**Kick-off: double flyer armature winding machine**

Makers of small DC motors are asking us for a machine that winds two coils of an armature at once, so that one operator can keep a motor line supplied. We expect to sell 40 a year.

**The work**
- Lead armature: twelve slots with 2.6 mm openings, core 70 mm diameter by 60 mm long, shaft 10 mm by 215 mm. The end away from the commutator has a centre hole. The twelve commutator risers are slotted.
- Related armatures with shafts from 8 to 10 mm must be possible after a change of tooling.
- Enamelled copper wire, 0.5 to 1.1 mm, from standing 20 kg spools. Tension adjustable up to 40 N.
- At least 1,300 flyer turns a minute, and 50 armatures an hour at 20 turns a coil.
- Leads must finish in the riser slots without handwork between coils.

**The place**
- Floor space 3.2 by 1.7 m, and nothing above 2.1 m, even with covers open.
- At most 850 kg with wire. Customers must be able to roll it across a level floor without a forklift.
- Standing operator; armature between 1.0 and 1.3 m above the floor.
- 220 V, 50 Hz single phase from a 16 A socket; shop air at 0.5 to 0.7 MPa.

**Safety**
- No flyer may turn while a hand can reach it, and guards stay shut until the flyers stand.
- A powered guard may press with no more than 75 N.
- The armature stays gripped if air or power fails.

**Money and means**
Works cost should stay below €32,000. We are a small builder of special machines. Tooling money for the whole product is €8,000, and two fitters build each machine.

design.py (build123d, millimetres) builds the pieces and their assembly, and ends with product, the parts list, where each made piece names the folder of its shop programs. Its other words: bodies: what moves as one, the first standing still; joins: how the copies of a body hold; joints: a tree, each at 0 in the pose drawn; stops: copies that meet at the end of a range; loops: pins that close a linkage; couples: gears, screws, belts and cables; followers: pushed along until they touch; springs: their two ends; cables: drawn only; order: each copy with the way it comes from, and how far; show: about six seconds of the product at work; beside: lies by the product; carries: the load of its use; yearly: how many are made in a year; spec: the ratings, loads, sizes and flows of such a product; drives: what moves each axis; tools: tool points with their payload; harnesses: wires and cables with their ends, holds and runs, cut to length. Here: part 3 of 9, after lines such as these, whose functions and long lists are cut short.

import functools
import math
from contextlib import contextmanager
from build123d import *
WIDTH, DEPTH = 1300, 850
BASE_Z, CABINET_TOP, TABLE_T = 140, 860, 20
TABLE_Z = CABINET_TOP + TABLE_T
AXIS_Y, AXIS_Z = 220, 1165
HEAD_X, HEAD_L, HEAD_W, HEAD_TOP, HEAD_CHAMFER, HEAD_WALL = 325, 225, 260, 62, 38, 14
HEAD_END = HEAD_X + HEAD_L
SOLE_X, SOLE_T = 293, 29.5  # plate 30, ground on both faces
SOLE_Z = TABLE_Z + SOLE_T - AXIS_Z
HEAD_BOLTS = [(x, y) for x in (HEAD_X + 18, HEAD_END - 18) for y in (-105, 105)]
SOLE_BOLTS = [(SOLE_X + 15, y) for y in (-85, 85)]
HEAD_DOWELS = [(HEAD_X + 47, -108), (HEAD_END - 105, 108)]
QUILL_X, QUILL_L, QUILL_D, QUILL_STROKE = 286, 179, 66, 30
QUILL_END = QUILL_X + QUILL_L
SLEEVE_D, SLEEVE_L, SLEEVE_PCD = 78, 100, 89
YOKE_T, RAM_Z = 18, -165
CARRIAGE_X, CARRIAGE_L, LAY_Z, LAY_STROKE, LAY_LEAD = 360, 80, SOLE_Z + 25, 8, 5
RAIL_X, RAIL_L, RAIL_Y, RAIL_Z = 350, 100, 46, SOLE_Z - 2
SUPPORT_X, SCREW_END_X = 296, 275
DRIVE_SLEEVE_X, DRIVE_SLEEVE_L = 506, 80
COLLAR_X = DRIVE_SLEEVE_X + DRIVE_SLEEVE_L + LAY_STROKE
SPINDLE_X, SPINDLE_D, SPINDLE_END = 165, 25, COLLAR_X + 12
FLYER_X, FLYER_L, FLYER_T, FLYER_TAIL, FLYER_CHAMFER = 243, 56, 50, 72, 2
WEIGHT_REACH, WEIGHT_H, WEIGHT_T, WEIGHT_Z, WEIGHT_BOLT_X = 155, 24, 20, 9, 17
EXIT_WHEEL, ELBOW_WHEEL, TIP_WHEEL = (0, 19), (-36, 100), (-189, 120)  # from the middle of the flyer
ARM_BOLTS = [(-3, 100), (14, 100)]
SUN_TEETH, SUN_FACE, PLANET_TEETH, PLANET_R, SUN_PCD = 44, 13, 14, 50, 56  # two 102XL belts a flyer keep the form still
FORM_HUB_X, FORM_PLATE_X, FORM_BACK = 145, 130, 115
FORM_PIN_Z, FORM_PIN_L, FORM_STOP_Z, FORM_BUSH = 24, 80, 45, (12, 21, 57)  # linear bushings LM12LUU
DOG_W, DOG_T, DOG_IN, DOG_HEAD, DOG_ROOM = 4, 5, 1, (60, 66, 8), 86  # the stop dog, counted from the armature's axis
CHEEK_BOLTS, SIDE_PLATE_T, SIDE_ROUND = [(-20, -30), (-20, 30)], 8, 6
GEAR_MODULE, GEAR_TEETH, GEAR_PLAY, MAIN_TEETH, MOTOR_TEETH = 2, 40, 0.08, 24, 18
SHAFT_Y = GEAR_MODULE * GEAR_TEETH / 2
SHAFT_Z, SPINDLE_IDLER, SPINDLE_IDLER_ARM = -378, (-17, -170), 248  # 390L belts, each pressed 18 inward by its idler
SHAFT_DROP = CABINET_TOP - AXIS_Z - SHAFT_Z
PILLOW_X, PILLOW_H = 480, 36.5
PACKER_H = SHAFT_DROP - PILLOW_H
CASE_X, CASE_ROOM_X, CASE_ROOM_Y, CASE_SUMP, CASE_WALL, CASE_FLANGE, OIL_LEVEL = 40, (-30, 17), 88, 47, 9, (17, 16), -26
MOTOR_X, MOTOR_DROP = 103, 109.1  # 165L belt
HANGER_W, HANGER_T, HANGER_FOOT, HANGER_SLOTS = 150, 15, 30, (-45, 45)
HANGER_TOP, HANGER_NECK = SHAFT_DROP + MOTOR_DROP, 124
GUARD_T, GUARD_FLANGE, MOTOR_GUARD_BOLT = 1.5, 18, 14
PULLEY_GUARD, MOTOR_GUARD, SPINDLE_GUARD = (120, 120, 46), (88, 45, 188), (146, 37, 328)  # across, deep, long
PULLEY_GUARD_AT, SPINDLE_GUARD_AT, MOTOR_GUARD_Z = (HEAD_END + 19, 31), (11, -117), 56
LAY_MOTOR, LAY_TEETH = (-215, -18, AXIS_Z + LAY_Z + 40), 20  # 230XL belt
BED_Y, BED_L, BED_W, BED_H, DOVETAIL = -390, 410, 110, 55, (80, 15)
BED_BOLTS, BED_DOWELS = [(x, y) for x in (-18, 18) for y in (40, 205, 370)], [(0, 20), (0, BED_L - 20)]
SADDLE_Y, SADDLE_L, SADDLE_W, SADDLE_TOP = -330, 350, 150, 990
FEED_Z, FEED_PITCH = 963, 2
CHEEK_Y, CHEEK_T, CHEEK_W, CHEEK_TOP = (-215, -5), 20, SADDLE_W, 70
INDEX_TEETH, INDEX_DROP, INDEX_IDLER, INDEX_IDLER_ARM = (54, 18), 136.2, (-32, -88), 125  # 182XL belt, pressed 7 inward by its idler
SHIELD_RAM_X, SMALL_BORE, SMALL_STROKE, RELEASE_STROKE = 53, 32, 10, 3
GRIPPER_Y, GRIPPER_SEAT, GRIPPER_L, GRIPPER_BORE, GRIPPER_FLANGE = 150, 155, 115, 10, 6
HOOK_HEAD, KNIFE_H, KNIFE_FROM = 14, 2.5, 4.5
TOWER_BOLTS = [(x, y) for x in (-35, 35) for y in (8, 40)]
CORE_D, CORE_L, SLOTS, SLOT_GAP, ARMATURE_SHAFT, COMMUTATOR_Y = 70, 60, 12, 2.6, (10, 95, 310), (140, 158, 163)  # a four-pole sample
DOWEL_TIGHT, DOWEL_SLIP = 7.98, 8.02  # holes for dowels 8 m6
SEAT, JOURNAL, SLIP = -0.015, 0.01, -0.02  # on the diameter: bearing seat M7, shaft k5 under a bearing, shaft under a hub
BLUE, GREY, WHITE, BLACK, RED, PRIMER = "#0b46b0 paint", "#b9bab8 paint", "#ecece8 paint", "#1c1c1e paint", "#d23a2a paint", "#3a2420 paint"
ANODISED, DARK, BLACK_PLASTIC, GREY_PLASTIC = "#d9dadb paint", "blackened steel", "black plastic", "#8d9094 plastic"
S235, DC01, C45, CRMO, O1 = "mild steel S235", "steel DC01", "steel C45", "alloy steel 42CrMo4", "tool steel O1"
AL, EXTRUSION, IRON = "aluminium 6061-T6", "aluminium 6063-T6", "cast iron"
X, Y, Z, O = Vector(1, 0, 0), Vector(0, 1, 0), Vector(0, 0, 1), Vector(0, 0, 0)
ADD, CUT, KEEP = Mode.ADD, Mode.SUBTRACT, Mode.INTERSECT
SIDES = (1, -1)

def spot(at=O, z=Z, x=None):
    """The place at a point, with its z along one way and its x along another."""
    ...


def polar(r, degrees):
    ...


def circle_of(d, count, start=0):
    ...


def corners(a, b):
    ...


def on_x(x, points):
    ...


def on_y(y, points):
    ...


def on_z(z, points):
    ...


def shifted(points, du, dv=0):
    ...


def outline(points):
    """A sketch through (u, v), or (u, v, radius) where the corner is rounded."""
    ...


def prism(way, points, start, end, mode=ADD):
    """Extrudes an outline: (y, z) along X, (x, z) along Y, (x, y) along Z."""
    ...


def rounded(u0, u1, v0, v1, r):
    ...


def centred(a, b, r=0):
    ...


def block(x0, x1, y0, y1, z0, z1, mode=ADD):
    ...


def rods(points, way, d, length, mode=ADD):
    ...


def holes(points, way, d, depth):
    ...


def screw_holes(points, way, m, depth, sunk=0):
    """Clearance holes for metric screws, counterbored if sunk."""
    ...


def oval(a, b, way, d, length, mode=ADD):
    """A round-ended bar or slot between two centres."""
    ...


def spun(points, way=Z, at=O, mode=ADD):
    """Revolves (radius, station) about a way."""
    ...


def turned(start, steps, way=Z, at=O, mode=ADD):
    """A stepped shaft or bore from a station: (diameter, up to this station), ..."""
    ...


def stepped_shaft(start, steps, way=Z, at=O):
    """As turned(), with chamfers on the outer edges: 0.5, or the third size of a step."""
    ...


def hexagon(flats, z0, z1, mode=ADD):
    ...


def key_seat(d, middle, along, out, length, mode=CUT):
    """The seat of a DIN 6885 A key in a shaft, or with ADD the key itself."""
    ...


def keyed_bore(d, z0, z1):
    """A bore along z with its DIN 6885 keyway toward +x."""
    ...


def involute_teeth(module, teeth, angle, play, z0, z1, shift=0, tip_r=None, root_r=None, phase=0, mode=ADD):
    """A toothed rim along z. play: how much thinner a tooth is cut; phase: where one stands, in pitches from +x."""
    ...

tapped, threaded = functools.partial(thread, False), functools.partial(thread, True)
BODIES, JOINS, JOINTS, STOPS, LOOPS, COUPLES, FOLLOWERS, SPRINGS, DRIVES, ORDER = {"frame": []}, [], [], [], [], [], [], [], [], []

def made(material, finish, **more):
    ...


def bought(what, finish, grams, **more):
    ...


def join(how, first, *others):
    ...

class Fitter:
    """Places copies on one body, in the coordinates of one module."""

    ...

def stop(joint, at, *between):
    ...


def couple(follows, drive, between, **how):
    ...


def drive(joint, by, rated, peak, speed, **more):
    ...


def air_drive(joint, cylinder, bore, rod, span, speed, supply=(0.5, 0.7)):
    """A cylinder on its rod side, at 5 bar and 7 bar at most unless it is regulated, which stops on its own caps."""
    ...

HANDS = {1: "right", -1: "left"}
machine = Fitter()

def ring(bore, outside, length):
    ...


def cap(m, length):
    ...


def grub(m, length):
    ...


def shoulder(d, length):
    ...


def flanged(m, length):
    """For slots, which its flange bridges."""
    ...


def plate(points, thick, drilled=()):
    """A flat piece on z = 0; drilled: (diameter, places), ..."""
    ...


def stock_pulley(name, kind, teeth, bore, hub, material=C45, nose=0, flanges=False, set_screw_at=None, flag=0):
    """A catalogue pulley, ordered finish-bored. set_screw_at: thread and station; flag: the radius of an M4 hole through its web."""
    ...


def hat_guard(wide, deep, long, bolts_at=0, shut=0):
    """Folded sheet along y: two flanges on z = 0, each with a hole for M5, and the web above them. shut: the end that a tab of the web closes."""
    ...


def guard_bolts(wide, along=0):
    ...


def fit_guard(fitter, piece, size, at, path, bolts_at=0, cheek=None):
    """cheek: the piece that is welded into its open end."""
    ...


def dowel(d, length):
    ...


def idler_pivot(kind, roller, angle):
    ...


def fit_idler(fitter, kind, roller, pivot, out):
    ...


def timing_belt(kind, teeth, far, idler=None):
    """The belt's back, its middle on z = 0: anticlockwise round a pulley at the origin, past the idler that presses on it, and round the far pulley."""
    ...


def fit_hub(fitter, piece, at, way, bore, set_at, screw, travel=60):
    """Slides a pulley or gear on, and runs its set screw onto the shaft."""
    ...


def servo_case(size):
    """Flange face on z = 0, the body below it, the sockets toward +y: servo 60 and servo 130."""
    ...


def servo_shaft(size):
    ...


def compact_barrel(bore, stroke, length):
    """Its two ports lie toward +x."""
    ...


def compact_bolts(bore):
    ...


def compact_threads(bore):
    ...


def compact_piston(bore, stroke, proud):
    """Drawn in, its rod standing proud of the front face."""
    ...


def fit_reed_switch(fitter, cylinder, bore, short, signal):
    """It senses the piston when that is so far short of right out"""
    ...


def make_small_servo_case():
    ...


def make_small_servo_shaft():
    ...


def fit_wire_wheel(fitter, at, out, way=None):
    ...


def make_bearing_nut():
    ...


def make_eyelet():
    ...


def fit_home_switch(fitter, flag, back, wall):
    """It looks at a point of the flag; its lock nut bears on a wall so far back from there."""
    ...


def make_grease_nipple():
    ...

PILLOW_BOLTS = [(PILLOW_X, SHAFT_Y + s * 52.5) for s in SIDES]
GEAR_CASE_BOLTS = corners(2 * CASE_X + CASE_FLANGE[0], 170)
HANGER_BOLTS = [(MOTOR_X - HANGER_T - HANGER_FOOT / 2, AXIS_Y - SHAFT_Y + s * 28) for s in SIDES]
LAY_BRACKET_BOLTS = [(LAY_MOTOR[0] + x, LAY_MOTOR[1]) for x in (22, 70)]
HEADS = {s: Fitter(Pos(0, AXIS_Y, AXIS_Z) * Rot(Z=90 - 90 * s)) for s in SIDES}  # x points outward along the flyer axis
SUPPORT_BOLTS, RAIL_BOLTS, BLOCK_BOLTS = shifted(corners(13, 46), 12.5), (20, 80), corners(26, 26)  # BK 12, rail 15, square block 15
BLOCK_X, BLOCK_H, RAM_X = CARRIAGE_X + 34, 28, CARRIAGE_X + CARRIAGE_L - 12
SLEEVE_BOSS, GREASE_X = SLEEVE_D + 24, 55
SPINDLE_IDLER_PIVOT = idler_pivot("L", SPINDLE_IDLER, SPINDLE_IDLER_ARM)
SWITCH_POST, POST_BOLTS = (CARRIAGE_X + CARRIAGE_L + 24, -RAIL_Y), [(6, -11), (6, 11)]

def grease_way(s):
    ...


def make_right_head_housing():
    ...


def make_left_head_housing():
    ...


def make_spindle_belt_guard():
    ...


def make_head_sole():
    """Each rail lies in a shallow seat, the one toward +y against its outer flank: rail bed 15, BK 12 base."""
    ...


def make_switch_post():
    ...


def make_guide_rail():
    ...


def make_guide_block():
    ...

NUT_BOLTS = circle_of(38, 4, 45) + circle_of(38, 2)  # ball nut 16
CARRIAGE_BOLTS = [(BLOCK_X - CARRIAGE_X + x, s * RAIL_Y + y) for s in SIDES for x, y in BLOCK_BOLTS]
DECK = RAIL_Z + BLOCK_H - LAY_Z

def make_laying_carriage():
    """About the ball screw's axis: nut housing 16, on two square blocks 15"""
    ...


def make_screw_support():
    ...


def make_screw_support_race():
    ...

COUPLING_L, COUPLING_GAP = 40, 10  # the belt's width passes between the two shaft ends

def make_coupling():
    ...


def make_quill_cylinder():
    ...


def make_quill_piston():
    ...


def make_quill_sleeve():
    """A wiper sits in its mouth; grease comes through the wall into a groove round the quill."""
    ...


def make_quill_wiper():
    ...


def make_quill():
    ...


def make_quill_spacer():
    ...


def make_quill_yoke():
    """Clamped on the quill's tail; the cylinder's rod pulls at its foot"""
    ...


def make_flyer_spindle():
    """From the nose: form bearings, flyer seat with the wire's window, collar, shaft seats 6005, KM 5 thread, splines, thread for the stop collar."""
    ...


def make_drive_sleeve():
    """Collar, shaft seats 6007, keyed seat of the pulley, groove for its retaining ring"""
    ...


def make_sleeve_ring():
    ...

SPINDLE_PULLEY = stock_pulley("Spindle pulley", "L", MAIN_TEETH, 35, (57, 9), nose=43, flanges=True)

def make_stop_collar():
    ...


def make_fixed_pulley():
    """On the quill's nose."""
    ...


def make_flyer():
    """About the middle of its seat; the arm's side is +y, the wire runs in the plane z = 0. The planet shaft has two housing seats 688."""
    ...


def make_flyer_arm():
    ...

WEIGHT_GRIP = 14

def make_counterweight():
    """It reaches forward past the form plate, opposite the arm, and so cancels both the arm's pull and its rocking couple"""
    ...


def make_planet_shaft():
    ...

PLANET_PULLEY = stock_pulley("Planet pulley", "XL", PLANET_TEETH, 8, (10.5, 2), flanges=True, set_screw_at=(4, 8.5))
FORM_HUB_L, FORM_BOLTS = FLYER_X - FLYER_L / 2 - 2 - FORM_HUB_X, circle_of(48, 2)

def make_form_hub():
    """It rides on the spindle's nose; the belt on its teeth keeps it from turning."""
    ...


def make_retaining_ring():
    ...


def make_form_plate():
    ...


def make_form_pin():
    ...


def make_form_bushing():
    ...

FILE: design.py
def form_outline(nose, r=0):
    """Seen along the armature, from the form's back: the slopes lead the wire into two slots a quarter turn apart."""
    lip = 25 + 0.54 * (nose - 26)
    return [(0, -62, 3), (0, 62, 3), (-20, 62, 20), (nose - FORM_BACK, lip, r), (nose - FORM_BACK, -lip, r), (-20, -62, 20)]


DOG_SEAT = spot((-FORM_BACK, CORE_L / 2, 0), -Y, Vector(*on_y(0, [polar(1, 180 / SLOTS)])))  # on the form's side; x runs outward through a slot of the core


@made(O1, "chrome")
def make_winding_form():
    """Its weight hangs within the length of its two bushings, so it does not cock on the pins."""
    with BuildPart() as part:
        prism(Y, form_outline(26), -CORE_L / 2, CORE_L / 2)
        holes([(-FORM_BACK, -CORE_L / 2, 0)], Y, CORE_D, CORE_L)
        holes([O], -X, 20.5, 20)
        turned(0, [(13, 5), (10, 22)], -X, Z * FORM_STOP_Z, CUT)
        for s in SIDES:
            turned(0, [FORM_BUSH[1:], (FORM_BUSH[0] + 2, FORM_PIN_L - FORM_HUB_X + FORM_PLATE_X + 1)], -X, Z * s * FORM_PIN_Z, CUT)
            holes(on_y(s * CORE_L / 2, CHEEK_BOLTS), Y * -s, 5, 14)
        for start, end, wide in ((CORE_D / 2 - 5, DOG_HEAD[1], DOG_W + 0.15), (DOG_HEAD[0], DOG_ROOM, DOG_HEAD[2] + 0.4)):  # the stop dog's pocket under a side plate
            extrude(DOG_SEAT * outline(rounded(start, end, -wide / 2, wide / 2, 1.6)), DOG_T + 0.1, dir=-Y, mode=CUT)
    return part.part


def dog_outline():
    tip, (front, back, wide) = CORE_D / 2 - DOG_IN, DOG_HEAD
    head = [(front, DOG_W / 2), (front, wide / 2, 1.6), (back, wide / 2)]
    return [(tip, -SLOT_GAP / 2), (tip, 0.4 - SLOT_GAP / 2), (tip + 1.7, DOG_W / 2), *head, *[(u, -v, *r) for u, v, *r in reversed(head)], (tip + 1.3, -DOG_W / 2), (tip + 1.3, -SLOT_GAP / 2)]


@made(O1, "steel")
def make_stop_dog():
    """It drops into a slot. The index servo backs the armature gently against its square flank and counts from there; going forward, the teeth lift it by its ramp"""
    return plate(dog_outline(), DOG_T)


@bought("compression spring 0.6 x 5, free length 26", "steel", 1, material="spring steel")
def make_dog_spring():
    return ring(3.8, 5, DOG_ROOM - DOG_HEAD[1])


@made(O1, "chrome")
def make_form_side_plate():
    """Its rim is rounded wherever the wire slides over it."""
    with BuildPart() as part:
        prism(Z, [(u, v, r if u else 0) for u, v, r in form_outline(44, 12)], 0, SIDE_PLATE_T)
        fillet(part.faces().sort_by(Axis.Z)[-1].edges().sort_by(Axis.X)[:-1], SIDE_ROUND)
        screw_holes(on_z(SIDE_PLATE_T, CHEEK_BOLTS), -Z, 5, SIDE_PLATE_T, 5.5)
    return part.part


@bought("compression spring 2 x 20, free length 48", "steel", 12, material="spring steel")
def make_form_spring():
    return ring(16, 20, FORM_PLATE_X - FORM_BACK + 23)


def build_laying_slide(s):
    side, h = HANDS[s], HEADS[s]
    carriage, screw, quill = h.on(f"{side} carriage"), h.on("laying shaft"), f"{side} quill"
    with h.aside(f"{side} laying slide", [X * 20, Z * 100]):
        h.put(make_head_sole, (SOLE_X, 0, SOLE_Z - SOLE_T))
        for t in SIDES:
            h.put(make_guide_rail, (RAIL_X, t * RAIL_Y, RAIL_Z), Z)
            h.screws(cap(4, 16), [(RAIL_X + x, t * RAIL_Y, RAIL_Z + 9.7) for x in RAIL_BOLTS], -Z)
            carriage.put(make_guide_block, (BLOCK_X, t * RAIL_Y, RAIL_Z), X, 100)
        with h.aside(f"{side} carriage", Z):
            carriage.put(make_laying_carriage, (CARRIAGE_X, 0, LAY_Z))
            cylinder = carriage.unit(make_quill_cylinder, make_quill_piston, spot((RAM_X, 0, RAM_Z), X, Y * -s), -X, 40, quill)
            for short, signal in ((0, "open"), (QUILL_STROKE, "shut")):
                fit_reed_switch(carriage, cylinder[0], 40, short, f"{quill} {signal}")
            carriage.screws(cap(6, 20), on_x(CARRIAGE_X + CARRIAGE_L, shifted(corners(38, 38), 0, RAM_Z)), -X)
            pair = h.step([screw.place(f"{side.capitalize()} ball screw", spot((SCREW_END_X, 0, LAY_Z), X)), carriage.place(f"{side.capitalize()} ball nut", spot((CARRIAGE_X + CARRIAGE_L, 0, LAY_Z), X))], X, 180)
            carriage.screws(cap(5, 20), on_x(CARRIAGE_X + CARRIAGE_L + 10, shifted(NUT_BOLTS, 0, LAY_Z)), -X)
        carriage.screws(cap(4, 25), on_z(LAY_Z + DECK + 20, shifted(CARRIAGE_BOLTS, CARRIAGE_X)), -Z)
        join("press", h.unit(make_screw_support, make_screw_support_race, (SUPPORT_X, 0, LAY_Z), -X, 60, screw.body)[1], pair[0])
        h.screws(cap(6, 50), on_z(LAY_Z + 7.5, shifted(SUPPORT_BOLTS, SUPPORT_X)), -Z)
        if s > 0:
            h.put(make_switch_post, (*SWITCH_POST, SOLE_Z), Z)
            h.screws(cap(4, 25), on_z(SOLE_Z + 17, shifted(POST_BOLTS, *SWITCH_POST)), -Z)
            fit_home_switch(h, (CARRIAGE_X + CARRIAGE_L, SWITCH_POST[1], LAY_Z + DECK + 10), X, SWITCH_POST[0] + 12 - CARRIAGE_X - CARRIAGE_L)
    h.screws(cap(10, 45), on_z(SOLE_Z, SOLE_BOLTS), -Z)
    h.joint(f"{side} laying", "slide", carriage.body, (BLOCK_X, RAIL_Y, SOLE_Z + 10), -X, (0, LAY_STROKE))
    carriage.joint(quill, "slide", quill, (RAM_X, 0, RAM_Z), X, (0, QUILL_STROKE))
    air_drive(quill, cylinder, 40, 12, (0, QUILL_STROKE), 150)
    return pair


def build_head(s):
    side, h = HANDS[s], HEADS[s]
    quill, flyer, sleeve = (h.on(f"{side} {name}") for name in ("quill", "flyer", "drive sleeve"))
    yoke = quill.put(make_quill_yoke, spot(X * (QUILL_END - YOKE_T * (s < 0)), Z, X * -s), Z)
    quill.screws(cap(8, 30), [(QUILL_END, 0, RAM_Z)], -X)
    with h.aside(f"{side} housing", Z, 320):
        housing = h.put(make_right_head_housing if s > 0 else make_left_head_housing, X * HEAD_X)
        rings = [h.bearing("6007", X * (HEAD_END - 40), X, -X, sleeve.body, 220), h.bearing("6007", X * (HEAD_END - 14), X, X, sleeve.body)]
        drive_sleeve = sleeve.put(make_drive_sleeve, spot(X * DRIVE_SLEEVE_X, X), -X, 280)
        h.put(make_grease_nipple, spot(X * (HEAD_X + GREASE_X) + grease_way(s) * (SLEEVE_BOSS / 2 - 1), grease_way(s)), grease_way(s), 150)
    join("press", "Table-1", *h.each(dowel(8, 70), on_z(CABINET_TOP - AXIS_Z, HEAD_DOWELS), -Z, 200))
    h.screws(cap(10, 70), on_z(CABINET_TOP - AXIS_Z, HEAD_BOLTS), Z, Z * -150)
    for outer, inner in rings:
        join("press", outer, housing)
        join("press", inner, drive_sleeve)
    sleeve.key(35, X * (DRIVE_SLEEVE_X + 60), X, Y, 25)
    sleeve.put(SPINDLE_PULLEY, spot(X * HEAD_END, X), X)
    join("snap", sleeve.put(make_sleeve_ring, spot(X * (DRIVE_SLEEVE_X + 75), X), X, 15), drive_sleeve)
    guide = h.put(make_quill_sleeve, spot(X * HEAD_X, X, grease_way(s)), -X, 120)
    join("press", h.put(make_quill_wiper, spot(X * (HEAD_X - 8), X), -X, 15), guide)
    h.screws(cap(5, 12), on_x(HEAD_X - 3, circle_of(SLEEVE_PCD, 4, 45)), X, X * -10)
    with h.aside(f"{side} quill", -X, 300):
        tube = quill.put(make_quill, spot(X * QUILL_X, X))
        rings = [quill.bearing("6005", X * QUILL_X, X, -X, flyer.body)]
        spindle = flyer.put(make_flyer_spindle, spot(X * SPINDLE_X, X, Y * s), -X, 330)
        flyer.put(make_quill_spacer, spot(X * (QUILL_X + 12), X), X, 320)
        rings.append(quill.bearing("6005", X * (QUILL_END - 12), X, X, flyer.body, 160))
        flyer.put(make_bearing_nut, spot(X * QUILL_END, X), X, 150)
        join("glue", flyer.put(make_eyelet, spot(X * SPINDLE_END, X), X, 15), spindle)
        quill.put(make_fixed_pulley, spot(X * (QUILL_X - SUN_FACE), X), -X, 130)
        quill.screws(cap(4, 16), on_x(QUILL_X - 8, circle_of(SUN_PCD, 3)), X)
    for outer, inner in rings:
        join("press", outer, tube)
        join("press", inner, spindle)
    join("clamp", yoke, tube)
    quill.screws(cap(6, 35), [(QUILL_END - YOKE_T / 2, -s * 47, -18)], Z)
    collar = flyer.put(make_stop_collar, spot(X * COLLAR_X, X), X, 20)
    flyer.screws(grub(5, 8), [(COLLAR_X + 6, 16, 0)], -Y)
    quill.joint(flyer.body, "hinge", flyer.body, X * (QUILL_X + 6), X)
    h.joint(sleeve.body, "hinge", sleeve.body, X * (HEAD_END - 7), X)
    stop(f"{side} laying", LAY_STROKE, collar, drive_sleeve)


def fit_stop_dog(seat, form):
    middle = Z * (DOG_T / 2 + 0.1)
    dog = seat.on("stop dog").put(make_stop_dog, Z * 0.1, -Z, 10)
    spring = seat.put(make_dog_spring, spot(middle + X * DOG_HEAD[1], X), -Z, 10)
    seat.joint("stop dog", "slide", "stop dog", middle + X * (DOG_HEAD[0] - 10), X, (0, DOG_IN + 0.2))
    stop("stop dog", 0, dog, form)
    FOLLOWERS.append({"joint": "stop dog", "between": [dog, "Armature core-1"], "toward": -1})
    SPRINGS.append({"copy": spring, "from": ["stop dog", seat.point(middle + X * DOG_HEAD[1])], "to": [seat.body, seat.point(middle + X * DOG_ROOM)]})


def build_flyer(s):
    side, h, n = HANDS[s], HEADS[s], 1 + (s < 0)
    tool = h.within(Rot(X=90 - 90 * s))  # both arms point to the operator; the left flyer lies the other way up
    flyer, planet, hub, form = (tool.on(f"{side} {name}") for name in ("flyer", "planet", "form hub", "form"))
    f, a, spindle = flyer.within(Pos(X * FLYER_X)), FLYER_L / 2, f"Flyer spindle-{n}"
    p = f.within(Pos(Y * -PLANET_R)).on(planet.body)
    f.key(SPINDLE_D, O, X, -Y, 25)
    with f.aside(f"{side} flyer", [X * -110, Z * s * 200]):
        body = f.put(make_flyer)
        rings = [f.bearing("688", (t * a, -PLANET_R, 0), X * -t, X * t, planet.body) for t in SIDES]
        shaft = p.put(make_planet_shaft, spot(O, X), X, 90)
        rear, front = (fit_hub(p, PLANET_PULLEY, spot(X * t * a, X * t, -Z), X * t, 8 + SLIP, 8.5, (4, 5), 20) for t in SIDES)
    for outer, inner in rings:
        join("press", outer, body)
        join("press", inner, shaft)
    f.screws(grub(8, 8), [(-14, 0, -SPINDLE_D / 2 - 8)], Z, Z * -20)
    fit_wire_wheel(f, (*EXIT_WHEEL, -5), Z, [Y * 16, Z * 35])
    carrier = hub.put(make_form_hub, spot(X * FORM_HUB_X, X), -X)
    for x in (15, 5):
        outer, inner = hub.bearing("6003", X * (SPINDLE_X + x), X, -X, flyer.body, 55)
        join("press", outer, carrier)
        join("press", inner, spindle)
    join("snap", flyer.put(make_retaining_ring, spot(X * (SPINDLE_X + 4), X), -X, 35), spindle)
    sun = f"Fixed pulley-{n}"
    belts = [f.put(make_form_belt, spot(X * t * (a + 8.5), X, -Y), in_place="wound") for t in SIDES]
    with tool.aside(f"{side} form plate", [X * -27, Z * s * 200]):
        disc = hub.put(make_form_plate, spot(X * FORM_PLATE_X, X))
        join("press", disc, *hub.each(make_form_pin, [spot((FORM_HUB_X, 0, t * FORM_PIN_Z), -X) for t in SIDES], -X, 20))
    hub.screws(cap(6, 20), on_x(FORM_PLATE_X + 7, FORM_BOLTS), X, X * -10)
    spring = hub.put(make_form_spring, spot(X * (FORM_BACK - 20), X), -X, 10)
    with tool.aside(f"{side} form", [X * -51, Z * s * 200]):
        shape = form.put(make_winding_form, X * FORM_BACK)
        join("glue", shape, *form.each(make_form_bushing, [spot((FORM_BACK, 0, t * FORM_PIN_Z), -X) for t in SIDES], X))
        if s < 0:
            fit_stop_dog(form.within(Pos(X * FORM_BACK) * DOG_SEAT), shape)
        for t in SIDES:
            form.put(make_form_side_plate, spot((FORM_BACK, t * CORE_L / 2, 0), Y * t), Y * t)
            form.screws(cap(5, 12), on_y(t * (CORE_L / 2 + 2.5), shifted(CHEEK_BOLTS, FORM_BACK)), Y * -t)
    keeper, = form.screws(shoulder(12, 35), [(FORM_HUB_X, 0, FORM_STOP_Z)], -X)
    f.put(make_counterweight, Y * -FLYER_TAIL, -Y, 30)
    f.screws(cap(6, 25), [(t * WEIGHT_BOLT_X, -FLYER_TAIL - WEIGHT_GRIP, WEIGHT_Z) for t in SIDES], Y)
    f.put(make_flyer_arm, (*ELBOW_WHEEL, -13), Z)
    f.screws(cap(6, 20), on_z(-5, ARM_BOLTS), -Z, Z * 35)
    for at in (ELBOW_WHEEL, TIP_WHEEL):
        fit_wire_wheel(f, (*at, -5), Z)
    f.joint(planet.body, "hinge", planet.body, (a - 2, -PLANET_R, 0), X)
    flyer.joint(hub.body, "hinge", hub.body, X * (SPINDLE_X + 15), X)
    hub.joint(form.body, "slide", form.body, (FORM_PLATE_X + 7, 0, FORM_PIN_Z), X, (0, FORM_PLATE_X - FORM_BACK))
    stop(form.body, 0, keeper, disc)
    stop(form.body, FORM_PLATE_X - FORM_BACK, shape, disc)
    couple(planet.body, flyer.body, [rear, sun], belt=belts[0], planet=True, ratio=-SUN_TEETH / PLANET_TEETH)
    couple(hub.body, planet.body, [carrier, front], belt=belts[1], planet=True, ratio=PLANET_TEETH / SUN_TEETH)
    FOLLOWERS.append({"joint": form.body, "between": [shape, "Armature core-1"], "toward": -1})
    SPRINGS.append({"copy": spring, "from": [form.body, tool.point(X * (FORM_BACK - 20))], "to": [hub.body, tool.point(X * (FORM_PLATE_X + 3))]})


@bought("timing belt 102XL037", "black rubber", 6, material="rubber")
def make_form_belt():
    return timing_belt("XL", (SUN_TEETH, PLANET_TEETH), (PLANET_R, 0))


# ---- laying drive: one servo turns the right-hand and the left-hand ball screw through a link shaft
LAY_REACH = Vector(0, AXIS_Y - LAY_MOTOR[1], AXIS_Z + LAY_Z - LAY_MOTOR[2])
LAY_BELT, LAY_COVER_W, LAY_COVER_LUG, LAY_COVER_BOLTS = spot(X * -22.5, X, LAY_REACH), 21, 8, [(-36, 10), (42, 30)]


@made(C45, "steel")
def make_link_shaft():
    """The right coupling slides back onto the long neck, and the belt comes out through the gap."""
    end = SCREW_END_X - COUPLING_GAP
    with BuildPart() as part:
        stepped_shaft(-end, [(10, 17 - end), (14, end - COUPLING_L - 2), (10, end)])
        key_seat(14, Z * (LAY_MOTOR[0] - 18), Z, X, 18)
    return part.part


LAYING_PULLEY = stock_pulley("Laying pulley", "XL", LAY_TEETH, 14, (24, 9), AL, flanges=True, set_screw_at=(4, 15.5))


@made(AL, BLACK)
def make_laying_bracket():
    """An angle block about the motor's axis: servo 60 input."""
    foot = TABLE_Z - LAY_MOTOR[2]
    with BuildPart() as part:
        prism(Y, [(-12, foot), (85, foot), (85, foot + 14), (0, foot + 14, 9), (0, 38), (-12, 38)], -46, 54)
        turned(-12, [(36, -4), (50.02, 0)], X, mode=CUT)
        holes(on_x(0, circle_of(70, 4, 45) + [tuple((LAY_BELT * Pos(u, s * v)).position)[1:] for u, v in LAY_COVER_BOLTS for s in SIDES]), -X, 5, 12)
        for x, y in shifted(LAY_BRACKET_BOLTS, -LAY_MOTOR[0], -LAY_MOTOR[1]):
            oval((x, y - 3, foot), (x, y + 3, foot), Z, 9, 14, CUT)  # slots to tension the belt
    return part.part


def laying_cover(s):
    """One half of the belt's case, which is split through both shafts; its lugs bear on the bracket."""
    half, far, ((u0, v0), (u1, v1)) = LAY_COVER_W / 2, X * LAY_REACH.length, LAY_COVER_BOLTS
    with BuildPart() as part:
        oval(Z * -half, far - Z * half, Z, 48, LAY_COVER_W)
        for lug in ([(0, 0), (0, v0 + 7), (u0 - 7, v0 + 7, 6), (u0 - 7, 0)], [(u1 + 24, 0), (u1 + 6, v1 + 7, 5), (u1 - 6, v1 + 7, 5), (u1 - 24, 0)]):
            prism(Z, [(p[0], s * p[1], *p[2:]) for p in lug], half - LAY_COVER_LUG, half)
        oval(Z * (2.5 - half), far + Z * (2.5 - half), Z, 42, LAY_COVER_W - 5, CUT)
        block(-50, far.X + 50, -s * 50, 0, -half, half, CUT)
        holes([O, far], Z, 27, half)
        holes([far], -Z, 17, half)
        screw_holes([(u, s * v, half) for u, v in LAY_COVER_BOLTS], -Z, 5, LAY_COVER_LUG)
    return part.part


@made("PETG", BLACK_PLASTIC)
def make_upper_laying_cover():
    return laying_cover(1)


@made("PETG", BLACK_PLASTIC)
def make_lower_laying_cover():
    return laying_cover(-1)


@bought("timing belt 230XL037", "black rubber", 14, material="rubber")
def make_laying_belt():
    return timing_belt("XL", (LAY_TEETH, LAY_TEETH), (LAY_REACH.length, 0))


def build_laying_drive():
    m, motor = machine, Vector(LAY_MOTOR)
    link = HEADS[1].within(Pos(Z * LAY_Z)).on("laying shaft")
    pairs = [build_laying_slide(1)]
    with link.aside("link shaft", -X, 30):
        shaft = link.put(make_link_shaft, spot(O, X))
        link.key(14, X * (motor.X - 18), X, Y, 18)
        driven = fit_hub(link, LAYING_PULLEY, spot(X * (motor.X - 7), -X), -X, 14, 15.5, (4, 5))
        couplings = [link.put(make_coupling, spot(X * s * (SCREW_END_X - (COUPLING_L + COUPLING_GAP) / 2), X * s), X * s, 30) for s in SIDES]
    pairs.append(build_laying_slide(-1))
    for coupling, pair in zip(couplings, pairs):
        join("clamp", coupling, shaft, pair[0])
    m.put(make_laying_bracket, motor, Z)
    m.screws(flanged(8, 30), on_z(TABLE_Z + 14, LAY_BRACKET_BOLTS), -Z)
    servo = m.unit(make_small_servo_case, make_small_servo_shaft, spot(motor, -X, -Z), X, body="laying motor")
    m.screws(cap(5, 16), [motor + Vector(7, *p) for p in circle_of(70, 4, 45)], -X)
    driver = fit_hub(m.on("laying motor"), LAYING_PULLEY, spot(motor - X * 7, -X, -Z), -X, 14, 15.5, (4, 5))
    case = m.within(Pos(motor) * LAY_BELT)
    belt = case.put(make_laying_belt, in_place="wound")
    for s, piece in zip(SIDES, (make_upper_laying_cover, make_lower_laying_cover)):
        case.put(piece, O, [Y * s * 20, Z * -22, X * -60, Y * 150])
        case.screws(cap(5, 16), [(u, s * v, LAY_COVER_W / 2 - LAY_COVER_LUG) for u, v in LAY_COVER_BOLTS], Z)
    m.joint("laying shaft", "hinge", "laying shaft", link.point(X * (SUPPORT_X + 12)), X)
    m.joint("laying motor", "hinge", "laying motor", motor, X)
    couple("laying shaft", "right laying", pairs[0], ratio=360 / LAY_LEAD, unit=True)
    couple("left laying", "laying shaft", pairs[1][::-1], ratio=LAY_LEAD / 360, unit=True)
    couple("laying motor", "laying shaft", [driver, driven], belt=belt)
    thrust = 1.27 * 2 * math.pi * 0.9 / (LAY_LEAD / 1000)
    drive("right laying", servo, round(thrust), round(3 * thrust), 100)


# ======================================================================================================================
# Winding drive under the table: the servo turns the left cross shaft by its free end; two gears in oil turn the right one
# ======================================================================================================================
SHAFT_END, GEAR_FACE, GEAR_HUB, FLYER_FLAG, INPUT_X = HEAD_END + 33, 24, 14, 27, MOTOR_X - 60
MAIN_SERVO, PILLOW = "AC servo motor 220 V 1000 W, 4.77 N m, 2000 rpm, 130 flange", "pillow block UCP205"


@bought(MAIN_SERVO, BLACK, 6180)
def make_winding_servo_case():
    return servo_case(130)


@bought(MAIN_SERVO, "steel", 320)
def make_winding_servo_shaft():
    return servo_shaft(130)


@bought(PILLOW, "#3f6b57 paint", 620)
def make_pillow_block():
    """UCP 205 about its axis, its sole toward +z."""
    with BuildPart() as part:
        prism(Z, centred(38, 140, 10), PILLOW_H - 15, PILLOW_H)
        rods([X * -14], X, 70, 28)
        holes([X * -19], X, 34.1, 38)
        for s in SIDES:
            oval((0, s * 50, 0), (0, s * 55, 0), Z, 13, PILLOW_H, CUT)
    return part.part


@bought(PILLOW, "steel", 150, threads=tapped(6, [(18.5, 0, -12.5)], -Z, 6.5))
def make_pillow_race():
    with BuildPart() as part:
        turned(-15, [(38, -14.05), (34, 14.05), (38, 23)], X)
        holes([X * -15], X, 25, 38)
        holes([X * 18.5], -Z, 6, 20)
    return part.part


@made(S235, DARK)
def make_pillow_packer():
    return plate(centred(40, 140, 3), PACKER_H, [(11, [(0, s * 52.5) for s in SIDES])])


SHAFT_KEYS = {1: (-7, HEAD_END + 16), -1: (7, HEAD_END + 16, -INPUT_X - 16)}  # gear, spindle belt, motor belt


def cross_shaft(s):
    with BuildPart() as part:
        stepped_shaft(min(SHAFT_KEYS[s]) - 17, [(25, SHAFT_END, 1)])
        for z in SHAFT_KEYS[s]:
            key_seat(25, Z * z, Z, X, 25)
    return part.part


@made(C45, "steel")
def make_cross_shaft():
    return cross_shaft(1)


@made(C45, "steel")
def make_input_cross_shaft():
    return cross_shaft(-1)


CASE_Y, CASE_BOTTOM, CASE_BEARING_X = CASE_ROOM_Y + CASE_WALL, -CASE_SUMP - CASE_WALL, CASE_ROOM_X[1] + 3
CASE_ROOM = rounded(*CASE_ROOM_X, -CASE_ROOM_Y, CASE_ROOM_Y, 10.5)
CASE_SIDE = [(CASE_X, CASE_BOTTOM), (CASE_X, SHAFT_DROP - CASE_FLANGE[1]), (CASE_X + CASE_FLANGE[0], SHAFT_DROP - CASE_FLANGE[1]), (CASE_X + CASE_FLANGE[0], SHAFT_DROP)]
CASE_SEATS = [(Vector(CASE_X, s * SHAFT_Y, 0), -X, CASE_X - CASE_BEARING_X) for s in SIDES] + [(Vector(-CASE_X, -SHAFT_Y, 0), X, 7)]
OIL_PLUGS = [(Vector(-7, CASE_Y, OIL_LEVEL), Y), (Vector(-18, 60, CASE_BOTTOM), -Z)]  # filler and level, drain


@made(AL, "aluminium", threads=[tapped(12, [at], -out, CASE_WALL, 1.5)[0] for at, out in OIL_PLUGS])
def make_gear_case():
    """A trough for 0.1 l of gear oil, bedded in flange sealant against the table. Its two housing seats 6005 fix the gears' centres"""
    with BuildPart() as part:
        prism(Y, CASE_SIDE + [(-u, v) for u, v in reversed(CASE_SIDE)], -CASE_Y, CASE_Y)
        prism(Z, CASE_ROOM, -CASE_SUMP, SHAFT_DROP, CUT)
        for at, way, deep in CASE_SEATS:
            turned(0, [(47 + SEAT, deep), (41, deep + 3)], way, at, CUT)
        for at, out in OIL_PLUGS:
            holes([at], -out, 12, CASE_WALL)
        screw_holes(on_z(SHAFT_DROP, GEAR_CASE_BOLTS), -Z, 8, CASE_FLANGE[1])
    return part.part


@bought("shaft seal DIN 3760 A 25 x 47 x 7", "black rubber", 14, material="rubber NBR")
def make_shaft_seal():
    with BuildPart() as part:
        spun([(13.5, 0), (23.52, 0), (23.52, 7), (22, 7), (22, 1.5), (15, 1.5), (15, 6), (12.5, 6), (12.5, 5)])
    return part.part


@bought("screw plug DIN 908 M12x1.5, with sealing ring", "zinc steel", 11, threads=threaded(12, [O], -Z, CASE_WALL, 1.5))
def make_oil_plug():
    with BuildPart() as part:
        turned(-CASE_WALL, [(12, 0), (17, 4)])
        hexagon(6, -3, 4, CUT)
    return part.part


@made(C45, DARK)
def make_reversing_gear():
    """A tooth stands a quarter pitch from the keyway, so that two of them mesh with their keyways alike"""
    with BuildPart() as part:
        involute_teeth(GEAR_MODULE, GEAR_TEETH, 20, GEAR_PLAY, -GEAR_FACE / 2, GEAR_FACE / 2, phase=0.25)
        stepped_shaft(0, [(46, GEAR_FACE / 2 + GEAR_HUB, 1)])
        keyed_bore(25, -GEAR_FACE / 2, GEAR_FACE / 2 + GEAR_HUB)
        holes([Z * (GEAR_FACE + GEAR_HUB) / 2], -X, 6, 24)
    return part.part


SHAFT_PULLEY = stock_pulley("Shaft pulley", "L", MAIN_TEETH, 25, (57, 9), set_screw_at=(6, 20), flag=FLYER_FLAG)
MOTOR_PULLEY = stock_pulley("Motor pulley", "L", MOTOR_TEETH, 22, (40, 9), flanges=True, set_screw_at=(6, 20))


@made(S235, DARK)
def make_motor_hanger():
    """About the motor's axis: servo 130 input, and slots to tension the belt; its neck passes the right cross shaft"""
    half, neck, top, slots = HANGER_W / 2, HANGER_NECK / 2, HANGER_TOP - 3, HANGER_TOP - HANGER_FOOT + 12
    side = [(half, -half, 10), (half, half - 8, 10), (neck, half + 12, 10), (neck, top, 3)]
    with BuildPart() as part:
        add(plate(side + [(-u, v, r) for u, v, r in reversed(side)], HANGER_T,
                  [(110.04, [(0, 0)]), (8, circle_of(145, 4, 45) + [(-FLYER_FLAG, MOTOR_DROP)]), (5, guard_bolts(MOTOR_GUARD[0], MOTOR_GUARD_Z + MOTOR_GUARD_BOLT))]))
        for x in HANGER_SLOTS:
            oval((x, slots - 3, 0), (x, slots + 3, 0), Z, 9, HANGER_T, CUT)
    return part.part


@made(S235, DARK)
def make_hanger_foot():
    """Under the table, its top on z = 0 and the hanger's face on x = 0"""
    with BuildPart() as part:
        block(-HANGER_FOOT, 0, -HANGER_NECK / 2, HANGER_NECK / 2, -HANGER_FOOT, 0)
        holes(on_z(0, shifted(HANGER_BOLTS, HANGER_T - MOTOR_X, SHAFT_Y - AXIS_Y)), -Z, 8, 21)
        holes([(0, y, 12 - HANGER_FOOT) for y in HANGER_SLOTS], -X, 8, 22)
    return part.part

@made(DC01, GREY)
def make_motor_belt_guard():
    with BuildPart() as part:
        hat_guard(*MOTOR_GUARD, MOTOR_GUARD_BOLT, shut=-1)
        oval((0, MOTOR_DROP - MOTOR_GUARD_Z - 2, MOTOR_GUARD[1]), (0, MOTOR_GUARD[2], MOTOR_GUARD[1]), -Z, 63, GUARD_T, CUT)
    return part.part


@made(DC01, GREY)
def make_pulley_guard():
    with BuildPart() as part:
        hat_guard(*PULLEY_GUARD, shut=1)
    return part.part


@made(DC01, GREY)
def make_inner_guard_cheek():
    """It closes the pulley guard's open end; its slot goes up over the cross shaft"""
    half, deep, shaft_at = PULLEY_GUARD[0] / 2 - GUARD_T, PULLEY_GUARD[1] - GUARD_T, PULLEY_GUARD_AT[1] - SHAFT_Y
    with BuildPart() as part:
        prism(Z, [(-half, 1), (half, 1), (half, deep, GUARD_T), (-half, deep, GUARD_T)], 0, GUARD_T)
        oval(X * shaft_at, (shaft_at, SHAFT_DROP, 0), Z, 29, GUARD_T, CUT)
    return part.part


@bought("timing belt 165L075", "black rubber", 28, material="rubber")
def make_motor_belt():
    return timing_belt("L", (MAIN_TEETH, MOTOR_TEETH), (MOTOR_DROP, 0))


@bought("timing belt 390L075", "black rubber", 65, material="rubber")
def make_spindle_belt():
    return timing_belt("L", (MAIN_TEETH, MAIN_TEETH), (SHAFT_Y, SHAFT_Z), SPINDLE_IDLER)


def build_winding_drive():
    box = HEADS[1].within(Pos(Z * SHAFT_Z))
    lines = {s: h.within(Pos(0, SHAFT_Y, SHAFT_Z)) for s, h in HEADS.items()}
    gears, pulleys = {}, {}
    with box.aside("cross shafts", [Z * -250, Y * -AXIS_Y / 2, X * WIDTH]):
        case = box.put(make_gear_case)
        for s, line in lines.items():
            turning, seat = line.on(f"{HANDS[s]} cross shaft"), spot(O, X * -s, -Z)
            gears[s] = turning.put(make_reversing_gear, seat, [Y * 4.2, Z * 120])
            with line.aside(turning.body, X, 120):
                shaft = turning.put(make_cross_shaft if s > 0 else make_input_cross_shaft, spot(O, X, -Z))
                turning.key(25, X * SHAFT_KEYS[s][0], X, -Z, 25)
            turning.screws(grub(6, 10), [(-s * (GEAR_FACE + GEAR_HUB) / 2, 0, 22.5)], -Z, Z * 60)
            outer, inner = box.bearing("6005", (CASE_BEARING_X, s * SHAFT_Y, 0), X, X, turning.body, SHAFT_END)
            join("press", outer, case)
            join("glue", inner, shaft)  # retaining compound
            box.joint(turning.body, "hinge", turning.body, (CASE_BEARING_X + 6, s * SHAFT_Y, 0), X * s)
        join("press", case, *[box.put(make_shaft_seal, spot(at, way), -way, SHAFT_END) for at, way, _ in CASE_SEATS])
        for at, out in OIL_PLUGS:
            box.put(make_oil_plug, spot(at, out), out, 15)
        for s, line in lines.items():
            turning = line.on(f"{HANDS[s]} cross shaft")
            line.unit(make_pillow_block, make_pillow_race, X * PILLOW_X, X, 130, turning.body)
            turning.screws(grub(6, 6), [(PILLOW_X + 18.5, 0, -18.5)], Z)
            for x in SHAFT_KEYS[s][1:]:
                turning.key(25, X * x, X, -Z, 25)
            pulleys[s] = fit_hub(turning, SHAFT_PULLEY, spot(X * HEAD_END, X, -Z), X, 25, 20, (6, 10))
            line.put(make_pillow_packer, (PILLOW_X, 0, PILLOW_H), Z)
        driven = fit_hub(turning, SHAFT_PULLEY, seat := spot(X * -INPUT_X, -X, -Z), -X, 25, 20, (6, 10))
        turning.within(seat).screws(cap(4, 6), [(0, -FLYER_FLAG, 31)], -Z)  # the flag for the flyers' home switch
    box.screws(cap(8, 30), on_z(SHAFT_DROP - CASE_FLANGE[1], GEAR_CASE_BOLTS), Z, Z * -120)
    for h in HEADS.values():
        h.screws(flanged(10, 70), on_z(SHAFT_Z + PILLOW_H - 15, PILLOW_BOLTS), Z, Z * -100)
    m = box.within(Pos(MOTOR_X, -SHAFT_Y, -MOTOR_DROP))
    m.put(make_hanger_foot, (-HANGER_T, 0, HANGER_TOP), [Z * -2, Y * -110, Z * -150])
    machine.screws(cap(8, 25), on_z(TABLE_Z - 9, HANGER_BOLTS), -Z)
    with m.aside("motor hanger", -Z, 190):
        m.put(make_motor_hanger, spot(X * -HANGER_T, X))
        fit_home_switch(m, (-25, -FLYER_FLAG, MOTOR_DROP), X, 25)
    m.screws(flanged(8, 30), [(0, y, HANGER_TOP - HANGER_FOOT + 12) for y in HANGER_SLOTS], -X, X * 10, Z * -150)
    servo = m.unit(make_winding_servo_case, make_winding_servo_shaft, spot(O, -X), X, 70, "winding motor")
    m.screws(cap(8, 25), on_x(12, circle_of(145, 4, 45)), -X, X * 180)
    driver = fit_hub(m.on("winding motor"), MOTOR_PULLEY, spot(X * -20, -X), -X, 22, 20, (6, 10))
    belt = m.put(make_motor_belt, spot((-40, 0, MOTOR_DROP), X, -Z), in_place="wound")
    fit_guard(m, make_motor_belt_guard, MOTOR_GUARD, spot((-HANGER_T, 0, MOTOR_GUARD_Z), -X, -Y), [Z * -200], MOTOR_GUARD_BOLT)
    m.joint("winding motor", "hinge", "winding motor", O, X)
    return servo, driver, driven, belt, gears, pulleys


def belt_the_heads(servo, driver, driven, belt, gears, pulleys):
    belts = {s: HEADS[s].put(make_spindle_belt, spot(X * (HEAD_END + 20), X), in_place="wound") for s in SIDES}
    for s, h in HEADS.items():
        fit_idler(h, "L", *on_x(HEAD_END, [SPINDLE_IDLER, *SPINDLE_IDLER_PIVOT]), X)
        fit_guard(h, make_spindle_belt_guard, SPINDLE_GUARD, spot((HEAD_END, *SPINDLE_GUARD_AT), X), [X * 70])
        fit_guard(h, make_pulley_guard, PULLEY_GUARD, spot((*PULLEY_GUARD_AT, CABINET_TOP - AXIS_Z), -Z, Y), [Z * -200, Y * -s * AXIS_Y, X * 200], cheek=make_inner_guard_cheek)
    couple("right drive sleeve", "right flyer", ["Drive sleeve-1", "Flyer spindle-1"], ratio=1)
    couple("right cross shaft", "right drive sleeve", [pulleys[1], "Spindle pulley-1"], belt=belts[1])
    couple("left cross shaft", "right cross shaft", [gears[-1], gears[1]], ratio=1)
    couple("winding motor", "left cross shaft", [driver, driven], belt=belt)
    couple("left drive sleeve", "left cross shaft", ["Spindle pulley-2", pulleys[-1]], belt=belts[-1])
    couple("left flyer", "left drive sleeve", ["Flyer spindle-2", "Drive sleeve-2"], ratio=1)
    torque = 4.77 * MAIN_TEETH / MOTOR_TEETH * 0.95
    drive("right flyer", servo, round(torque, 1), round(3 * torque, 1), 1500 * 6)


# ======================================================================================================================
# Indexer: a hand-set dovetail slide carries the collet spindle, its servo, the commutator shields and two wire grippers
# ======================================================================================================================
index = Fitter(Pos(0, 0, AXIS_Z), "saddle")  # the armature's axis is its y
CHEEK_FOOT, BED_TOP = SADDLE_TOP - AXIS_Z, TABLE_Z + BED_H
CHEEK_FRONT = CHEEK_Y[1] + CHEEK_T
CHEEK_SCREWS = [(s * 64, y + CHEEK_T / 2) for s in SIDES for y in CHEEK_Y]
COVER_BOLTS, LOW_ARM_BOLTS, GIB_SCREWS = [(0, 60), (0, -164)], [(s * 16, CHEEK_FOOT + 10) for s in SIDES], (100, 210, 320)
CLAMP_Y, GIB_T, SADDLE_EARTH, SHIELD_RAM_BOLTS = 30, 5, (-62, -110), shifted(compact_bolts(SMALL_BORE)[::3], SHIELD_RAM_X)
DOVETAIL_ROOT = DOVETAIL[0] / 2 - DOVETAIL[1] * math.tan(math.radians(30))
GIB_BACK, DOVETAIL_LAND = DOVETAIL[0] / 2 + GIB_T, 1
LAND_RISE = DOVETAIL_LAND / math.tan(math.radians(30))
INDEX_FLAG, INDEX_IDLER_PIVOT = 32, idler_pivot("XL", INDEX_IDLER, INDEX_IDLER_ARM)


@made(IRON, "#77797b paint")
def make_index_bed():
    top, edge = BED_H + DOVETAIL[1], DOVETAIL[0] / 2 - DOVETAIL_LAND
    half = [(BED_W / 2, 0), (BED_W / 2, BED_H), (DOVETAIL_ROOT, BED_H), (edge, top - LAND_RISE), (edge, top)]
    with BuildPart() as part:
        prism(Y, half + [(-u, v) for u, v in reversed(half)], 0, BED_L)
        screw_holes(on_z(top, BED_BOLTS), -Z, 8, top, 25)
        holes(on_z(0, BED_DOWELS), Z, DOWEL_SLIP, 16)
        holes([(s * 36, 0, 36) for s in SIDES], Y, 8, 22)
        for y in (65, 230):
            prism(Z, rounded(-38, 38, y, y + 115, 12), 0, 38, CUT)
    return part.part


@made(IRON, "#77797b paint")
def make_index_saddle():
    high = SADDLE_TOP - BED_TOP
    with BuildPart() as part:
        block(-SADDLE_W / 2, SADDLE_W / 2, 0, SADDLE_L, 0, high)
        prism(Y, SADDLE_WAY, 0, SADDLE_L, CUT)
        spun([(0, 0), (10, 0), (10, 26), (7.5, 27.5), (7.5, 100), (0, 100)], Y, Z * (FEED_Z - BED_TOP), CUT)
        holes([(s * 20, 0, FEED_Z - BED_TOP) for s in SIDES], Y, 5, 16)
        holes([(SADDLE_W / 2, y, 8) for y in (CLAMP_Y, *GIB_SCREWS)], -X, 8, SADDLE_W / 2 - GIB_BACK)
        turned(0, [(6, 10), (4.9, SADDLE_W / 2)], X, SADDLE_NIPPLE, CUT)  # grease to the dovetail
        screw_holes(on_z(0, shifted(CHEEK_SCREWS, 0, -SADDLE_Y)), Z, 8, high, 10)
    return part.part


SADDLE_WAY = [(-DOVETAIL_ROOT - 0.05, 0), (GIB_BACK + 0.3, 0), (GIB_BACK + 0.3, DOVETAIL[1] + 1), (-DOVETAIL_ROOT - 0.05 - (DOVETAIL[1] + 1) * math.tan(math.radians(30)), DOVETAIL[1] + 1)]
SADDLE_NIPPLE = Vector(-SADDLE_W / 2, SADDLE_L / 2, 8)


@made("bronze CuSn12", "bronze")
def make_gib():
    heel = DOVETAIL_ROOT + 0.05 + DOVETAIL_LAND
    with BuildPart() as part:
        prism(Y, [(heel, 0), (GIB_BACK, 0), (GIB_BACK, DOVETAIL[1]), (DOVETAIL[0] / 2 + 0.05, DOVETAIL[1]), (heel, LAND_RISE)], 0, SADDLE_L)
        holes([(GIB_BACK, y, 8) for y in GIB_SCREWS], -X, 8.2, 2)
    return part.part


@made("bronze CuSn12", "bronze", threads=tapped(14, [Y * -8], Y, 32, FEED_PITCH))
def make_feed_nut():
    with BuildPart() as part:
        oval(X * -16, X * 16, -Y, 22, 8)
        rods([O], Y, 19.95, 24)
        holes([Y * -8], Y, 14, 32)
        screw_holes([X * s * 20 for s in SIDES], -Y, 5, 8)
    return part.part


FEED_THREAD = threaded(14, [Z * 11], Z, 119, FEED_PITCH)


@made(C45, "steel", threads=FEED_THREAD)
def make_feed_screw():
    with BuildPart() as part:
        stepped_shaft(-40, [(12 + SLIP, 0), (22, 6), (11, 11), (14, 130, 1.5)])
        key_seat(12, Z * -28, Z, X, 16)
    return part.part


@made(AL, "aluminium")
def make_feed_plate():
    """About the feed screw."""
    with BuildPart() as part:
        prism(Y, rounded(-BED_W / 2, BED_W / 2, -62, 37, 3), -15, 0)
        holes([O], -Y, 12.03, 15)
        screw_holes([(s * 36, -15, TABLE_Z + 36 - FEED_Z) for s in SIDES], Y, 8, 15, 8)
    return part.part


@bought("spoked handwheel 70, bore 12 keyed, with set screw", "chrome", 190, threads=tapped(5, [(-6, 0, 7)], -X, 7))
def make_handwheel():
    with BuildPart() as part:
        turned(0, [(26, 14), (21, 31)])
        spun(rounded(26, 35, 22, 34, 4))
        for tip in on_z(24, circle_of(54, 3, 60)):
            oval(Z * 24, tip, Z, 8, 5)
        keyed_bore(12, 0, 31)
        holes([Z * 7], -X, 5, 14)
    return part.part


@bought("clamping lever M8 x 40", "chrome", 60, threads=threaded(8, [O], Z, 40))
def make_clamp_lever():
    with BuildPart() as part:
        turned(0, [(8, 40), (18, 62)])
        oval((0, 0, 54), (0, 48, 54), Z, 12, 8)
    return part.part


def index_cheek(seat_face, way):
    """About the index spindle; housing seat 6005 opens to one face."""
    block(-CHEEK_W / 2, CHEEK_W / 2, 0, CHEEK_T, CHEEK_FOOT, CHEEK_TOP)
    turned(0, [(47 + SEAT, 12), (41, CHEEK_T)], way, Y * seat_face, CUT)
    for z, up in ((CHEEK_FOOT, Z), (CHEEK_TOP, -Z)):
        holes([(s * 64, CHEEK_T / 2, z) for s in SIDES], up, 8, 24)


@made(S235, DARK)
def make_rear_cheek():
    with BuildPart() as part:
        index_cheek(0, Y)
        turned(0, [(36, CHEEK_T - 4), (50.02, CHEEK_T)], Y, Z * -INDEX_DROP, CUT)  # servo 60 input
        holes(on_y(0, shifted(circle_of(70, 4, 45), 0, -INDEX_DROP) + [SADDLE_EARTH]), Y, 5, CHEEK_T)
        holes(on_y(0, COVER_BOLTS), Y, 5, 15)
        holes([X * s * 59 for s in SIDES] + on_y(0, INDEX_IDLER_PIVOT), Y, 6, CHEEK_T)
        holes([X * INDEX_FLAG], Y, 8, CHEEK_T)
    return part.part


@made(S235, DARK)
def make_front_cheek():
    with BuildPart() as part:
        index_cheek(CHEEK_T, -Y)
        holes(on_y(0, circle_of(58, 4, 45)), Y, 5, CHEEK_T)
        holes([X * SHIELD_RAM_X], Y, 14, CHEEK_T)
        screw_holes(on_y(CHEEK_T, SHIELD_RAM_BOLTS), -Y, 5, CHEEK_T)
        screw_holes(on_y(0, LOW_ARM_BOLTS), Y, 8, CHEEK_T)
    return part.part


@made(AL, WHITE)
def make_index_top():
    with BuildPart() as part:
        add(plate(rounded(-CHEEK_W / 2, CHEEK_W / 2, 0, 55 - CHEEK_Y[0], 3), 15, [(8, shifted(TOWER_BOLTS, 0, -CHEEK_Y[0]))]))
        screw_holes(on_z(15, shifted(CHEEK_SCREWS, 0, -CHEEK_Y[0])), -Z, 8, 15, 8.5)
    return part.part


@made(AL, WHITE)
def make_tower_block():
    return plate(rounded(-CHEEK_W / 2, CHEEK_W / 2, -10, 55, 3), GRIPPER_SEAT - CHEEK_TOP - 15, [(9, TOWER_BOLTS)])


def gripper_holes(y):
    holes([Y * y], Z, 14, 20)
    screw_holes(on_z(0, shifted(compact_bolts(SMALL_BORE), 0, y)), Z, 5, 20)


@made(S235, DARK)
def make_upper_gripper_arm():
    half = [(CHEEK_W / 2, -10, 3), (CHEEK_W / 2, 85, 8), (26, 110, 10), (26, GRIPPER_Y + 24, 4)]
    with BuildPart() as part:
        add(plate(half + [(-u, v, r) for u, v, r in reversed(half)], 36, [(9, TOWER_BOLTS)]))
        block(-30, 30, GRIPPER_Y - 24, GRIPPER_Y + 24, 20, 36, CUT)
        gripper_holes(GRIPPER_Y)
    return part.part


@made(S235, DARK)
def make_lower_gripper_arm():
    with BuildPart() as part:
        block(-26, 26, 0, GRIPPER_Y + 24 - CHEEK_FRONT, 0, 20)
        gripper_holes(GRIPPER_Y - CHEEK_FRONT)
        holes([(x, 0, 10) for x, _ in LOW_ARM_BOLTS], Y, 8, 22)
    return part.part


SMALL_CYLINDER = "compact air cylinder 32 x 10, magnetic piston, with speed controls"


@bought(SMALL_CYLINDER, "aluminium", 210, threads=compact_threads(SMALL_BORE))
def make_small_cylinder():
    """For the shield and both grippers."""
    return compact_barrel(SMALL_BORE, SMALL_STROKE, 70)


@bought(SMALL_CYLINDER, "chrome", 50, threads=tapped(6, [Z * 5], -Z, 14))
def make_small_piston():
    return compact_piston(SMALL_BORE, SMALL_STROKE, 5)


KNIFE_RELIEF = [(-12, GRIPPER_L), (KNIFE_FROM, GRIPPER_L, 0.3), (KNIFE_FROM, GRIPPER_L + 5), (-12, GRIPPER_L + 5)]
